Laboratories feed air, nitrogen and helium to gas chromatographs and similar instruments. Traces of water and oil vapour in the gas spoil the readings. Technicians need an in-line gas purifier cartridge that takes both out, shows by eye when it is due for renewal, and can be refilled at the bench with ordinary hand tools. It hangs on the tubing or sits in wall clips. It is wiped with mild detergent only.

It joins 1/4 inch (6.35 mm) or 1/8 inch (3.18 mm) tube. For both, the user has 1/4 inch two-ferrule nuts, 7/16-20 UNF, and ferrules to suit each tube. The ferrules seal in a cone at 20° to the axis, 8.2 mm across its mouth. A second spanner is the custom when a nut is tightened. Until use, the ends stay covered against dust and damp.

The maker is a small machine shop for laboratory gas fittings. It has $6,000 for tooling in all, and two people assemble by hand.

| Need | Target or limit |
|---|---|
| Yearly volume | 2,000 |
| Line pressure | up to 6 bar; no damage at 9 bar |
| Flow, measured at atmospheric pressure | 2 L/min, losing at most 0.2 bar |
| Water held | at least 20 g |
| Capacity left when renewal is signalled | at least 6 g |
| Signal | readable from 2 m, from any side, no power |
| Particles passed on | none over 50 µm |
| Size with ends covered | at most 280 mm long, 60 mm across |
| Mass, filled | at most 550 g |
| Room temperature | 10 to 40 °C |
| Spanner slip at an end | 4 N m without breakage |
| End covers | stay on in the carton; pull off with at most 40 N |
| Factory cost | at most $40 |

## Design

## What the limits mean in numbers

I rate the cartridge at 100 psig (6.9 bar), a common regulator limit just above the 6 bar asked, and calculate at that pressure. The proof case is 1.5 times as much, 10.3 bar.

The cartridge has no relief device, and if the regulator fails, the body can burst. So we supply a relief valve for the line ahead of the inlet. It opens at 8 bar and holds the pressure to 9 bar at the regulator's full flow. The order has to state that flow, since the valve's size depends on it.

Molecular sieve takes up about 22% of its mass in water and packs at about 0.7 g/cc. So 20 g of water needs 91 g of sieve, or 130 cc, plus room for the signal.

The body is pressurised for years, so I hold the long-term hoop stress in a clear plastic to 5 MPa.

## A bore that fits the bench

| Choice | Option | Result |
|---|---|---|
| Tube size | 38.1 mm outside, 25.4 mm bore | 130 cc takes 257 mm; with 64 mm for the ends, 321 mm: too long |
| | 50.8 mm outside, 44.45 mm bore | 5.2 MPa hoop stress, and 7.5 MPa once a seat 0.95 mm deep is cut: too thin |
| | **50.8 mm outside, 38.1 mm bore** | 2.5 MPa, and wall to spare for a seat |
| Tube material | glass | cannot be tapped or cemented as simply; needs metal ends and tie rods |
| | polycarbonate | tougher, but turned faces are harder to polish clear |
| | **cast acrylic** | clear stock tube, machines and polishes well; brittle, and solvents craze it |
| Refill opening | one large screwed end | easy to empty, but about 870 N pushes on a thread in brittle plastic |
| | **the line port itself** | about 70 N on the thread; slower to refill |
| Port seal | taper thread | wedges the acrylic apart |
| | **straight thread, radial O-ring** | squeeze does not depend on torque |

The tube is 189 mm long. With a 10.2 mm flange at each end, the body measures 209.4 mm.

## A warning with sieve still behind it

If the colour-changing gel lay at the outlet, it would warn when nothing was left. I put a 30 mm band of orange silica gel between two sieve beds: 97.5 mm on the inlet side and 51 mm on the outlet side.

- Fill volume: 1,140 mm² × 178.5 mm = 204 cc.
- Sieve: 1.14 × 0.7 × 148.5 = 119 g, which holds 26 g of water.
- Left when the band is reached: 41 g of sieve × 22% = 9 g.
- Contact time at 2 L/min and atmospheric pressure: 204 / 33 = 6 s.

The beds need no dividers, provided that the fill cannot shift. An open-cell foam ring at the inlet, 8 mm thick when free, is squeezed to 5.5 mm. It follows 2.5 mm × 1,027 mm² = 2.6 cc of settling. It lies upstream, so the sieve catches whatever the foam gives off.

## Ends that are never opened

Each plug has a 39.9 mm spigot, 2.5 mm long, in a 40 mm seat bored in the tube. That leaves 0.05 mm a side for cement. The seat is machined because the bore of cast tube wanders. It thins the wall to 5.4 mm, where the hoop stress is 2.9 MPa.

Pressure over the 40 mm seat pushes the plug with 1,257 mm² × 0.69 MPa = 867 N. The flange face alone offers 732 mm² of cement, so it carries 1.2 MPa. At four times the thrust, a margin for uneven bonding, it carries 4.7 MPa.

## A guard for a body that can craze

Solvents and anaerobic sealants craze acrylic, and a crazed body can burst and throw its pieces. So two turns of clear polyester safety film are rolled round the tube and both flanges. Polyester film stands up to alcohols, acetone and anaerobic sealants. Mild detergent harms neither film nor acrylic. Each turn is 0.2 mm thick, of which 0.025 mm is adhesive.

With 6.9 bar under it, the film is pulled with 0.69 × 25.4 = 17.5 N per mm of length. One turn would hang on a short lap. The second makes the lap 160 mm long, so its adhesive carries 0.11 MPa. At the film's two ends a single thickness still takes the whole pull: 17.5 / 0.175 = 100 MPa, or 130 MPa at 9 bar. It breaks at about 150 MPa. The weakest place is the flange: a plug torn loose has gas under its whole face, so it pulls with 2,027 mm² × 0.69 MPa = 1,400 N on 9.7 mm of film, which is 0.90 MPa in the adhesive, or 1.2 MPa at 9 bar. That is more than a pressure-sensitive adhesive can be relied on to hold. A burst is sudden, so only a test can show that the film holds.

## A metal thread in a brittle port

The stud has a 9.1 mm groove and the port a smooth 11.4 mm bore. The gap is 1.15 mm, so a 1.5 mm O-ring is squeezed 23%. A 12 mm mouth tapers into the bore to lead the ring in. The ring's centre lies 1.35 mm below that taper and one turn is 1.27 mm, so the ring's middle still touches the smooth bore a turn off the seat.

The stud is 12 mm long, with 7 mm of full thread engaged. A 14.2 mm collar, just under the 14.29 mm hexagon, stops on the plug. Outside the 12 mm mouth it bears on 45 mm². Seating with 1 N m gives about 1 / (0.2 × 0.0111) = 450 N, or 10 MPa. A 4 N m slip gives 40 MPa, and 5 N m, which I allow for, gives 50 MPa; acrylic crushes at about 100 MPa.

## One fitting for two tubes and the dust filter

The line end has the ferrule cone, a 6.5 mm socket for 1/4 inch tube and, deeper, a 3.3 mm socket for 1/8 inch tube. A 118° cone between them stops the larger tube and guides the smaller one. The smaller tube uses the 1/4 inch nut with a reducing ferrule.

The stud holds a 40 µm sintered disc and, on the fill side, a felt pad behind a lip. Both come out with the fitting, so the pad can be renewed at a refill. A 5 mm chamber behind the disc opens 4.7 times the area of the 2.3 mm passage. A catalogue fitting has no such seats, so we make our own.

## Pieces and how 2,000 a year are made

| Piece | Count | Material | Process and what it asks |
|---|---|---|---|
| Body tube | 1 | acrylic | sawn from stock tube, faced and counterbored; annealed, polished |
| End plug | 2 | acrylic | turned from cast rod; gland and thread cut in one chucking; annealed, polished |
| Fitting | 2 | brass C360 | turned from stock hexagon, nickel plated; thread reliefs |
| Shipping cap | 2 | LDPE | injection moulded; even wall, draft, a bead that strips off the core |
| Dust pad | 2 | felt | die cut; plain disc |
| Bed cushion | 1 | foam | die cut; plain ring |
| Guard film | 1 | polyester, adhesive-backed | cut from the roll by knife, 208.4 × 322 mm; plain rectangle |
| O-ring 9 × 1.5 | 2 | FKM | bought |
| Frit 6.35 × 1.6 | 2 | stainless steel 316L | bought |
| Sieve, 1.6 mm pellets | 2 beds | zeolite | bought |
| Indicator | 1 band | silica gel | bought |

Moulding the plugs would use up tooling money, and a 12.7 mm section tends to sink and form voids. The caps get the one small mould. Both ends share the same plug, fitting and cap, so each runs in lots for 4,000 a year.

## Filling before closing

1. Cement the outlet plug to the tube; cure, wash and dry.
2. Press a frit into each fitting, tuck in a pad and roll on an O-ring. Screw in the outlet fitting.
3. Stand the body on its outlet end. Pour the short bed, the gel and the long bed, vibrating and tamping each level, to 8 mm below the rim.
4. Lay in the cushion, flush with the rim, and fill its bore with pellets to 5.5 mm deep.
5. Cement the inlet plug to the tube and the cushion with solvent-free cement, so that no solvent loads the sieve. Its 2.5 mm spigot squeezes the cushion. Hold it down until cured.
6. Screw in the inlet fitting and test for pressure and leaks behind a shield.
7. Roll on the guard film, which would have hidden a leak in the cement. Purge, and push on the caps.

## Check against the brief

| Target | Verdict |
|---|---|
| 2,000 a year | not shown: one small mould and two cutting dies have to be quoted against the $6,000, and the hours of two assemblers worked out; otherwise bar and tube work and film cut by knife |
| 6 bar; 9 bar proof | to be tested; calculated hoop stress at the seat is 2.9 MPa at 6.9 bar and 4.4 MPa at 10.3 bar |
| 0.2 bar loss at 2 L/min | to be tested; frit and felt decide it |
| 20 g of water | met by calculation: 26 g |
| 6 g left at the signal | met by calculation: 9 g |
| Oil vapour taken out | not shown: 13X adsorbs it, but water displaces it; uptake has to be measured on damp sieve, and a carbon layer added if it falls short |
| Signal readable from 2 m | to be tested for water: a 30 mm band, visible all round; missed for oil |
| Particles over 50 µm | to be tested; the frit is graded 40 µm |
| 280 × 60 mm | met: 247.8 × 51.6 mm with caps and guard |
| 550 g | met by calculation: 470 g, of which the guard is 19 g |
| 10 to 40 °C | to be tested; the design rating is 5 to 50 °C |
| 4 N m slip | to be tested; calculated 40 MPa under the collar |
| Caps | to be tested; estimated pull 20 N; the damp they let in during storage has to be weighed too |
| Line tube and nuts | met for both tubes with the 1/4 inch nut; the small nut of a 1/8 inch fitting does not fit |
| Bench refill | to be tested; it takes a spanner and a rod, and the pellets have to push the cushion back |
| $40 | not costed; stock tube and hexagon, shared ends and a single mould serve it |

To be settled before release:

- The guard has still to be burst-tested to show that it holds the pieces, after solvents and sealants have been at the tube, the ends and the film's edges. The end faces and ports stay bare, so the plugs can still craze there. If the film tears, it needs a third turn, which halves its highest stress. Since the adhesive can let a plug get away, the guard needs ends too, within the 80 g that the limit leaves; the model has none yet.
- The band responds to water. It gives no warning when the sieve is loaded with oil. The brief wants renewal shown for both, so an oil indicator has to be found and tested; if none serves, would the buyer accept renewal by date?

Also open, in use:
- Only friction stops a fitting from unscrewing, so the second spanner matters when a nut is undone too. The fitting needs a lock, unless the buyer can vouch for that habit.
- A poured refill leaves about 6 cc empty round the port until the pellets are rodded sideways. A refilled cartridge is best mounted upright; would the buyer accept that, or must the cushion follow further?
- The ends look alike from outside. Fitted backwards, the cartridge warns after only about 9 g of water. The film must carry a flow arrow, which isn't in the model yet.

The model below has no oil indicator, nor the relief valve, which sits in the user's line. The guard, the relief valve and the indicator are still to be costed against the $40.

design.py (build123d, millimetres) builds the pieces and their assembly, and ends with product, the parts list, where each made piece names the folder of its shop programs. Its other words: bodies: what moves as one, the first standing still; joins: how the copies of a body hold; joints: a tree, each at 0 in the pose drawn; holds_by: the pair that keeps a setting, or hand, or load; loose: taken away before the rest moves; flexible: thin and springy; stops: copies that meet at the end of a range; order: each copy with the way it comes from, and how far; show: about six seconds of the product at work; stands: false if it is held, hung or bolted down; mounted: what a wall, door or bench holds; comes_out: pulls right out; yearly: how many are made in a year; spec: the ratings, loads, sizes and flows of such a product.

FILE: design.py
"""In-line indicating gas purifier, 100 psig. Gas enters at +x; the fill is renewed through the inlet port."""
from cmath import rect
from math import pi, radians, sqrt, tan
from random import Random

from build123d import *


# Body
BODY_D, BORE_D, TUBE_L = 50.8, 38.1, 189
FLANGE_T = 10.2
SEAT_D, SPIGOT_L = 40, 2.5
CEMENT_GAP = 0.05
RIM_CHAMFER, EDGE_BREAK = 0.5, 0.3
SPIGOT_D = SEAT_D - 2 * CEMENT_GAP
SEAT_L = SPIGOT_L + CEMENT_GAP
PLUG_T = FLANGE_T + SPIGOT_L
BODY_L = TUBE_L + 2 * FLANGE_T

# Guard: clear film wound round the closed body, to hold the pieces if crazed acrylic bursts
FILM_T, FILM_TURNS = 0.2, 2
GUARD_D, GUARD_L = BODY_D + 2 * FILM_TURNS * FILM_T, BODY_L - 2 * RIM_CHAMFER

# Port and stud: 7/16-20 UNF behind a radial O-ring gland, which stays tight with the stud a turn off its seat
THREAD_D, PITCH = 11.11, 1.27
STUD_L = 12
GLAND_D, GLAND_L = 11.4, 3
MOUTH_D, MOUTH_L = 12, 0.6  # eases the O-ring into the gland
SHANK_L, GROOVE_D, GROOVE_L = 1.2, 9.1, 1.8
RING_BORE, RING_CORD = 9, 1.5
# The collar bears on 45 mm2 of acrylic: 10 MPa when seated with 1 N m, half the crushing stress at 5 N m.
# A second spanner holds the hexagon while the tube's nut is turned.
COLLAR_D, COLLAR_T = 14.2, 0.6

# Line end: 1/4 inch compression body, 7/16-20 UNF; 1/8 inch tube takes the line's 1/4 inch nut and reducing ferrule
HEX_AF, HEX_CORNER_D, HEX_TOP, HEX_ANGLE = 14.29, 16.2, 7.9, 20
NECK_D, NOSE_TOP, NOSE_BREAK = 9.3, 18.4, 0.2
NUT_THREAD_FROM, NUT_THREAD_TO = 10.4, 16.8
CONE_D, CONE_ANGLE = 8.2, 20
SOCKET_D, SOCKET_L = 6.5, 7.9  # for 1/4 inch tube
LINE_D, LINE_L = 3.3, 12.7  # socket for 1/8 inch tube
FUNNEL_ANGLE = 118  # the cone between the sockets leads 1/8 inch tube in
PASSAGE_D = 2.3
HEX_CHAMFER = (HEX_CORNER_D - COLLAR_D) / 2 * tan(radians(HEX_ANGLE))
CONE_L = (CONE_D - SOCKET_D) / 2 / tan(radians(CONE_ANGLE))
FUNNEL_L = (SOCKET_D - LINE_D) / 2 / tan(radians(FUNNEL_ANGLE / 2))

# Bed retention, from the stud's tip: lip, pad, frit. Pad and frit are porous and pass the gas
LIP_D, LIP_T = 6.5, 0.5
PAD_D, PAD_T, PAD_GROOVE_L = 7.5, 2, 1.7  # polyester felt, its rim squeezed 15% behind the lip
FRIT_D, FRIT_T = 6.35, 1.6  # 1/4 x 1/16 inch disc
FRIT_SEAT_D, FRIT_LEAD = 6.32, 0.3  # 0.04 tight after the nickel
PLENUM_D, PLENUM_L = 5, 5.5  # spreads the gas over the frit
FRIT_DEPTH = LIP_T + PAD_GROOVE_L

# Cap
CAP_D, CAP_H, CAP_TOP_T, CAP_DRAFT, CAP_R = 12.8, 8.8, 0.8, 0.5, 0.5
CAP_BORE = 11.2  # slides over the thread's crests
BEAD_BORE, BEAD_R, BEAD_Z = 10.8, 0.4, 0.7  # snaps behind the last thread

# Cushion: an open-cell foam ring on the inlet plug that presses the fill and follows it as it settles
CUSHION_BORE, CUSHION_T, CUSHION_FITTED_T = 12, 8, 5.5

# Fill, from the outlet
OUTLET_BED_L, GEL_L = 51, 30
INLET_BED_L = BODY_L - 2 * PLUG_T - OUTLET_BED_L - GEL_L - CUSHION_FITTED_T
PELLET_D, PELLET_LENGTHS = 1.6, (5, 4, 3, 2)
PELLET_R = sqrt(BORE_D ** 2 - max(PELLET_LENGTHS) ** 2) / 2 - PELLET_D / 2

ON_BASE = (Align.CENTER, Align.CENTER, Align.MIN)


def make_body_tube():
    with BuildPart() as tube:
        with BuildSketch():
            Circle(BODY_D / 2)
            Circle(BORE_D / 2, mode=Mode.SUBTRACT)
        extrude(amount=TUBE_L)
        with Locations((0, 0, 0), (0, 0, TUBE_L - SEAT_L)):
            Cylinder(SEAT_D / 2, SEAT_L, align=ON_BASE, mode=Mode.SUBTRACT)
        faces = tube.faces().sort_by(Axis.Z)
        chamfer([end.inner_wires()[0].edge() for end in (faces[0], faces[-1])], EDGE_BREAK)
    return tube.part


def make_end_plug():
    """The outer face lies at z = 0, the spigot points down."""
    with BuildPart() as plug:
        with BuildSketch():
            Circle(BODY_D / 2)
        extrude(amount=-FLANGE_T)
        with BuildSketch(Plane.XY.offset(-FLANGE_T)):
            Circle(SPIGOT_D / 2)
        extrude(amount=-SPIGOT_L)
        chamfer(plug.edges().sort_by(Axis.Z)[-1], RIM_CHAMFER)
        chamfer(plug.edges().sort_by(Axis.Z)[0], EDGE_BREAK)
        with BuildSketch(Plane.XZ):
            Polygon((0, 0), (0, -GLAND_L - GLAND_D / 2), (GLAND_D / 2, -GLAND_L), (GLAND_D / 2, -MOUTH_L),
                    (MOUTH_D / 2, 0), align=None)
        revolve(axis=Axis.Z, mode=Mode.SUBTRACT)
        Hole(THREAD_D / 2)
    return plug.part


def make_fitting():
    """The collar bears at z = 0, the stud points down."""
    groove, neck, crest, collar, corner = (d / 2 for d in (GROOVE_D, NECK_D, THREAD_D, COLLAR_D, HEX_CORNER_D))

    def thread(root, low, high):
        return (root, low), (crest, low + crest - root), (crest, high - crest + root), (root, high)

    with BuildPart() as fitting:
        with BuildSketch(Plane.XZ):
            Polygon((0, -STUD_L), *thread(groove, -STUD_L, -SHANK_L - GROOVE_L), (groove, -SHANK_L), (crest, -SHANK_L),
                    (crest, 0), (collar, 0), (collar, COLLAR_T), (corner, COLLAR_T + HEX_CHAMFER),
                    (corner, HEX_TOP - HEX_CHAMFER), (collar, HEX_TOP), (neck, HEX_TOP),
                    *thread(neck, NUT_THREAD_FROM, NUT_THREAD_TO), (neck, NOSE_TOP), (0, NOSE_TOP), align=None)
        revolve(axis=Axis.Z)
        chamfer(fitting.edges().sort_by(Axis.Z)[-1], NOSE_BREAK)
        with BuildSketch():
            RegularPolygon(HEX_AF / 2, 6, major_radius=False)
        extrude(amount=NOSE_TOP, both=True, mode=Mode.INTERSECT)
        with BuildSketch(Plane.XZ):
            with Locations((0, NOSE_TOP)):  # ferrule cone and tube sockets
                Polygon((0, 0), (0, -LINE_L), (LINE_D / 2, -LINE_L), (LINE_D / 2, -SOCKET_L - FUNNEL_L),
                        (SOCKET_D / 2, -SOCKET_L), (SOCKET_D / 2, -CONE_L), (CONE_D / 2, 0), align=None)
            with Locations((0, -STUD_L)):  # frit seat
                Polygon((0, 0), (LIP_D / 2, 0), (LIP_D / 2, FRIT_DEPTH), (FRIT_SEAT_D / 2, FRIT_DEPTH + FRIT_LEAD),
                        (FRIT_SEAT_D / 2, FRIT_DEPTH + FRIT_T), (0, FRIT_DEPTH + FRIT_T), align=None)
        revolve(axis=Axis.Z, mode=Mode.SUBTRACT)
        with Locations((0, 0, LIP_T - STUD_L)):
            Cylinder(PAD_D / 2, PAD_GROOVE_L, align=ON_BASE, mode=Mode.SUBTRACT)
        with Locations((0, 0, -STUD_L)):
            Cylinder(PLENUM_D / 2, PLENUM_L, align=ON_BASE, mode=Mode.SUBTRACT)
        Hole(PASSAGE_D / 2)
    return fitting.part


def make_cap():
    """The mouth lies at z = 0."""
    slope, depth = tan(radians(CAP_DRAFT)), CAP_H - CAP_TOP_T
    with BuildPart() as cap:
        Cone(CAP_D / 2, CAP_D / 2 - CAP_H * slope, CAP_H, align=ON_BASE)
        fillet(cap.edges().sort_by(Axis.Z)[-1], CAP_R)
        Cone(CAP_BORE / 2, CAP_BORE / 2 - depth * slope, depth, align=ON_BASE, mode=Mode.SUBTRACT)
        fillet(cap.edges(Select.LAST).sort_by(Axis.Z)[-1], EDGE_BREAK)
        with Locations((0, 0, BEAD_Z)):
            Torus(BEAD_BORE / 2 + BEAD_R, BEAD_R)
    return cap.part


def make_dust_pad():
    with BuildPart() as pad:
        Cylinder(PAD_D / 2, PAD_T, align=ON_BASE)
    return pad.part


def make_bed_cushion():
    """At its free thickness, which the inlet plug squeezes 31%. Its bore leaves the port open for a refill."""
    with BuildPart() as cushion:
        Cylinder(BORE_D / 2, CUSHION_T, align=ON_BASE)
        Hole(CUSHION_BORE / 2)
    return cushion.part


def make_guard_film():
    """As wound, both turns in one."""
    with BuildPart() as guard:
        with BuildSketch():
            Circle(GUARD_D / 2)
            Circle(BODY_D / 2, mode=Mode.SUBTRACT)
        extrude(amount=GUARD_L)
    return guard.part


def make_frit():
    with BuildPart() as frit:
        Cylinder(FRIT_D / 2, FRIT_T, align=ON_BASE)
    return frit.part


def make_o_ring():
    """As stretched into the stud's groove."""
    with BuildPart() as ring:
        Torus((GROOVE_D + RING_CORD) / 2, RING_CORD / 2)  # drawn round; the gland squeezes it 23%
    return ring.part


def wall_pellets(height):
    """Length and place of each pellet against the tube's wall. They lie at random, clear of each other."""
    dice, taken, girth, cell = Random(round(height)), set(), 2 * pi * PELLET_R, 0.1
    for length in PELLET_LENGTHS:
        along, across = round(length / cell), round(PELLET_D / cell)
        outline = [complex(i, j) * cell / 2 for i in range(-along, along + 1) for j in range(-across, across + 1)
                   if abs(i) == along or abs(j) == across]
        for _ in range(round(15 * girth * height / length)):
            turn, lean, z = dice.randrange(360), dice.randrange(0, 180, 15), dice.uniform(0, height)
            centre, heading, cells = complex(PELLET_R * radians(turn), z), rect(1, radians(lean)), set()
            for point in (centre + heading * p for p in outline):
                spot = (point.real % girth // cell, point.imag // cell)
                if spot in taken or not cell < point.imag < height - cell:
                    break
                cells.add(spot)
            else:
                taken |= cells
                yield length, Rot(Z=turn) * Pos(PELLET_R, 0, z) * Rot(X=lean - 90)


def make_sieve_bed(height, topped_up=False):
    pellet = {length: Cylinder(PELLET_D / 2, length, rotation=(0, 0, 180)) for length in PELLET_LENGTHS}
    with BuildPart() as bed:
        with BuildSketch():
            RegularPolygon(PELLET_R - PELLET_D / 8, 36)  # the pellets within are one porous mass
        extrude(amount=height)
        if topped_up:  # pellets fill the cushion's bore
            Cylinder(CUSHION_BORE / 2, height + CUSHION_FITTED_T, align=ON_BASE)
        add([place * pellet[length] for length, place in wall_pellets(height)])
    return bed.part


def make_indicator():
    with BuildPart() as gel:
        Cylinder(BORE_D / 2, GEL_L, align=ON_BASE)  # the fine granules are one porous mass
    return gel.part


AXIS_Z = GUARD_D / 2


def on_axis(x, way=1):
    return Location((x, 0, AXIS_Z), (0, 90 * way, 0))


if __name__ == "__main__":
    ends = on_axis(0, -1), on_axis(BODY_L)
    plug, fitting, cap = make_end_plug(), make_fitting(), make_cap()
    ring, frit, pad = make_o_ring(), make_frit(), make_dust_pad()
    assembly = Compound(children=[
        on_axis(FLANGE_T) * make_body_tube(),  # Body tube-1
        *[end * plug for end in ends],  # End plug
        *[end * Rot(Z=30) * fitting for end in ends],  # Fitting
        *[end * Pos(Z=-SHANK_L - RING_CORD / 2) * ring for end in ends],  # O-ring
        *[end * Pos(Z=FRIT_DEPTH - STUD_L) * frit for end in ends],  # Frit
        *[end * Pos(Z=FRIT_DEPTH - STUD_L - PAD_T) * pad for end in ends],  # Dust pad
        *[end * Pos(Z=NOSE_TOP + CAP_TOP_T - CAP_H) * cap for end in ends],  # Shipping cap
        on_axis(PLUG_T) * make_sieve_bed(OUTLET_BED_L),  # Outlet bed-1
        on_axis(PLUG_T + OUTLET_BED_L) * make_indicator(),  # Indicator-1
        on_axis(PLUG_T + OUTLET_BED_L + GEL_L) * make_sieve_bed(INLET_BED_L, topped_up=True),  # Inlet bed-1
        on_axis(BODY_L - PLUG_T - CUSHION_FITTED_T) * make_bed_cushion(),  # Bed cushion-1
        on_axis(RIM_CHAMFER) * make_guard_film(),  # Guard film-1
    ])

ENDS = {1: "outlet", 2: "inlet"}
OUTWARD = {1: [-1, 0, 0], 2: [1, 0, 0]}
PORT_AT = {1: [0, 0, AXIS_Z], 2: [BODY_L, 0, AXIS_Z]}
NOSE_AT = {1: [-NOSE_TOP, 0, AXIS_Z], 2: [BODY_L + NOSE_TOP, 0, AXIS_Z]}
RATED_BAR = 6.9  # 100 psig
CAP_OFF, UNSCREWED = 16, 10 * 360


def unf(male, low, high):
    return {"male": male, "d": THREAD_D, "pitch": PITCH, "from": [0, 0, low], "to": [0, 0, high]}


def put(copy, end, travel=20):
    return {"put": [copy], "from": OUTWARD[end], "travel": travel}


def close_port(n):
    return [{"group": f"fitting {n}",
             "steps": [{"put": [f"Fitting-{n}"]},
                       *[put(f"{piece}-{n}", 3 - n) for piece in ("Frit", "Dust pad", "O-ring")]]},
            put(f"@fitting {n}", n)]


def sieve(length):
    return {"bought": "molecular sieve 13X, 1.6 mm pellets, porous filter media", "material": "zeolite granules",
            "finish": "#c9c7c2 plastic", "grams": round(0.7e-3 * pi * BORE_D ** 2 / 4 * length)}


product = {
    "name": "Gas purifier cartridge",
    "yearly": 2000,
    "pieces": {
        "Body tube": {"folder": "body_tube", "material": "acrylic", "finish": "clear"},
        "End plug": {"folder": "end_plug", "material": "acrylic", "finish": "clear",
                     "threads": [unf(False, -PLUG_T, -GLAND_L)]},
        "Fitting": {"folder": "fitting", "material": "brass C360", "finish": "nickel",
                    "threads": [unf(True, -STUD_L, -SHANK_L - GROOVE_L), unf(True, NUT_THREAD_FROM, NUT_THREAD_TO)]},
        "Shipping cap": {"folder": "shipping_cap", "material": "LDPE", "finish": "#0a78b8 plastic", "flexible": True},
        "Dust pad": {"folder": "dust_pad", "material": "felt", "finish": "white felt"},
        "Bed cushion": {"folder": "bed_cushion", "material": "foam", "finish": "#c9c7c2 foam"},
        "Guard film": {"folder": "guard_film", "material": "PET", "finish": "clear", "flexible": True},
        "O-ring": {"bought": f"ORING {RING_BORE}x{RING_CORD}", "material": "rubber FKM", "finish": "#6b2824 rubber"},
        "Frit": {"bought": f"porous sintered filter disc {FRIT_D} x {FRIT_T}, 40 micron",
                 "material": "stainless steel 316L", "finish": "stainless steel", "grams": 0.25},
        "Outlet bed": sieve(OUTLET_BED_L),
        "Indicator": {"bought": "orange indicating silica gel granules, porous filter media", "material": "silica gel granules",
                      "finish": "#d47a0c plastic", "grams": 24},
        "Inlet bed": sieve(INLET_BED_L),
    },
    "bodies": {"body": ["Body tube-1"],
               **{f"{end} fitting": [f"Fitting-{n}", f"Frit-{n}", f"Dust pad-{n}", f"O-ring-{n}"]
                  for n, end in ENDS.items()},
               **{f"{end} cap": [f"Shipping cap-{n}"] for n, end in ENDS.items()}},
    "joins": [*[[f"End plug-{n}", "Body tube-1", "glue"] for n in ENDS],  # solvent-free acrylic cement
              ["Bed cushion-1", "End plug-2", "glue"],
              *[["Guard film-1", piece, "glue"] for piece in ("Body tube-1", "End plug-1", "End plug-2")],
              *[[f"Frit-{n}", f"Fitting-{n}", "press"] for n in ENDS]],
    "joints": [
        *[{"name": f"unscrew {end}", "type": "screw", "on": "body", "moves": f"{end} fitting", "at": PORT_AT[n],
           "axis": OUTWARD[n], "pitch": PITCH, "range": [0, UNSCREWED], "comes_out": True,
           "holds_by": [f"O-ring-{n}", f"End plug-{n}"]} for n, end in ENDS.items()],
        # "loose": a cap sticks by its bead until it is pulled right off
        *[{"name": f"uncap {end}", "type": "slide", "on": f"{end} fitting", "moves": f"{end} cap", "at": NOSE_AT[n],
           "axis": OUTWARD[n], "range": [0, CAP_OFF], "loose": True,
           "holds_by": [f"Shipping cap-{n}", f"Fitting-{n}"]} for n, end in ENDS.items()],
    ],
    "stops": [{"joint": f"unscrew {end}", "at": 0, "between": [f"Fitting-{n}", f"End plug-{n}"]}
              for n, end in ENDS.items()],
    "stands": False,  # it hangs in the gas line or sits in the user's wall clips; laid down, it rolls
    "mounted": ["Body tube-1"],
    "order": [
        {"put": ["Body tube-1"]}, put("End plug-1", 1), *close_port(1),
        # each layer is poured into the open tube, vibrated and tamped level; the inlet plug then closes it
        *[put(layer, 2, BODY_L) for layer in ("Outlet bed-1", "Indicator-1", "Inlet bed-1")],
        put("Bed cushion-1", 2), put("End plug-2", 2), *close_port(2),
        put("Guard film-1", 2, BODY_L + NOSE_TOP),  # rolled on after the leak test
        put("Shipping cap-1", 1), put("Shipping cap-2", 2),
    ],
    "show": [  # nothing moves in service: the caps come off, and the inlet opens for a refill
        {"move": {"uncap outlet": CAP_OFF, "uncap inlet": CAP_OFF}, "seconds": 1.2},
        {"move": {"unscrew inlet": UNSCREWED}, "seconds": 2},
        {"move": {"unscrew inlet": 0}, "seconds": 2},
        {"move": {"uncap outlet": 0, "uncap inlet": 0}, "seconds": 1.2},
    ],
    "spec": {
        "size": [BODY_L + 2 * (NOSE_TOP + CAP_TOP_T), GUARD_D, GUARD_D], "grams": 470,
        "bar": RATED_BAR, "range_c": [5, 50], "meets": ["air", "N2", "He"],
        "wetted": ["Body tube-1", "Outlet bed-1", "Indicator-1", "Inlet bed-1", "Bed cushion-1",
                   *[f"{piece}-{n}" for piece in ("End plug", "Fitting", "O-ring", "Frit", "Dust pad") for n in ENDS]],
        "mates": [[f"Fitting-{n}", "7/16-20 UNF", NOSE_AT[n], OUTWARD[n]] for n in ENDS],
        "loads": [{"in": "Body tube-1", "bar": RATED_BAR}],
        "flows": [{"of": "nitrogen", "bar": RATED_BAR, "bore": PASSAGE_D,
                   "in": [BODY_L + NOSE_TOP - 3, 0, AXIS_Z], "out": [3 - NOSE_TOP, 0, AXIS_Z],
                   "open": {"uncap outlet": CAP_OFF, "uncap inlet": CAP_OFF}}],
    },
}
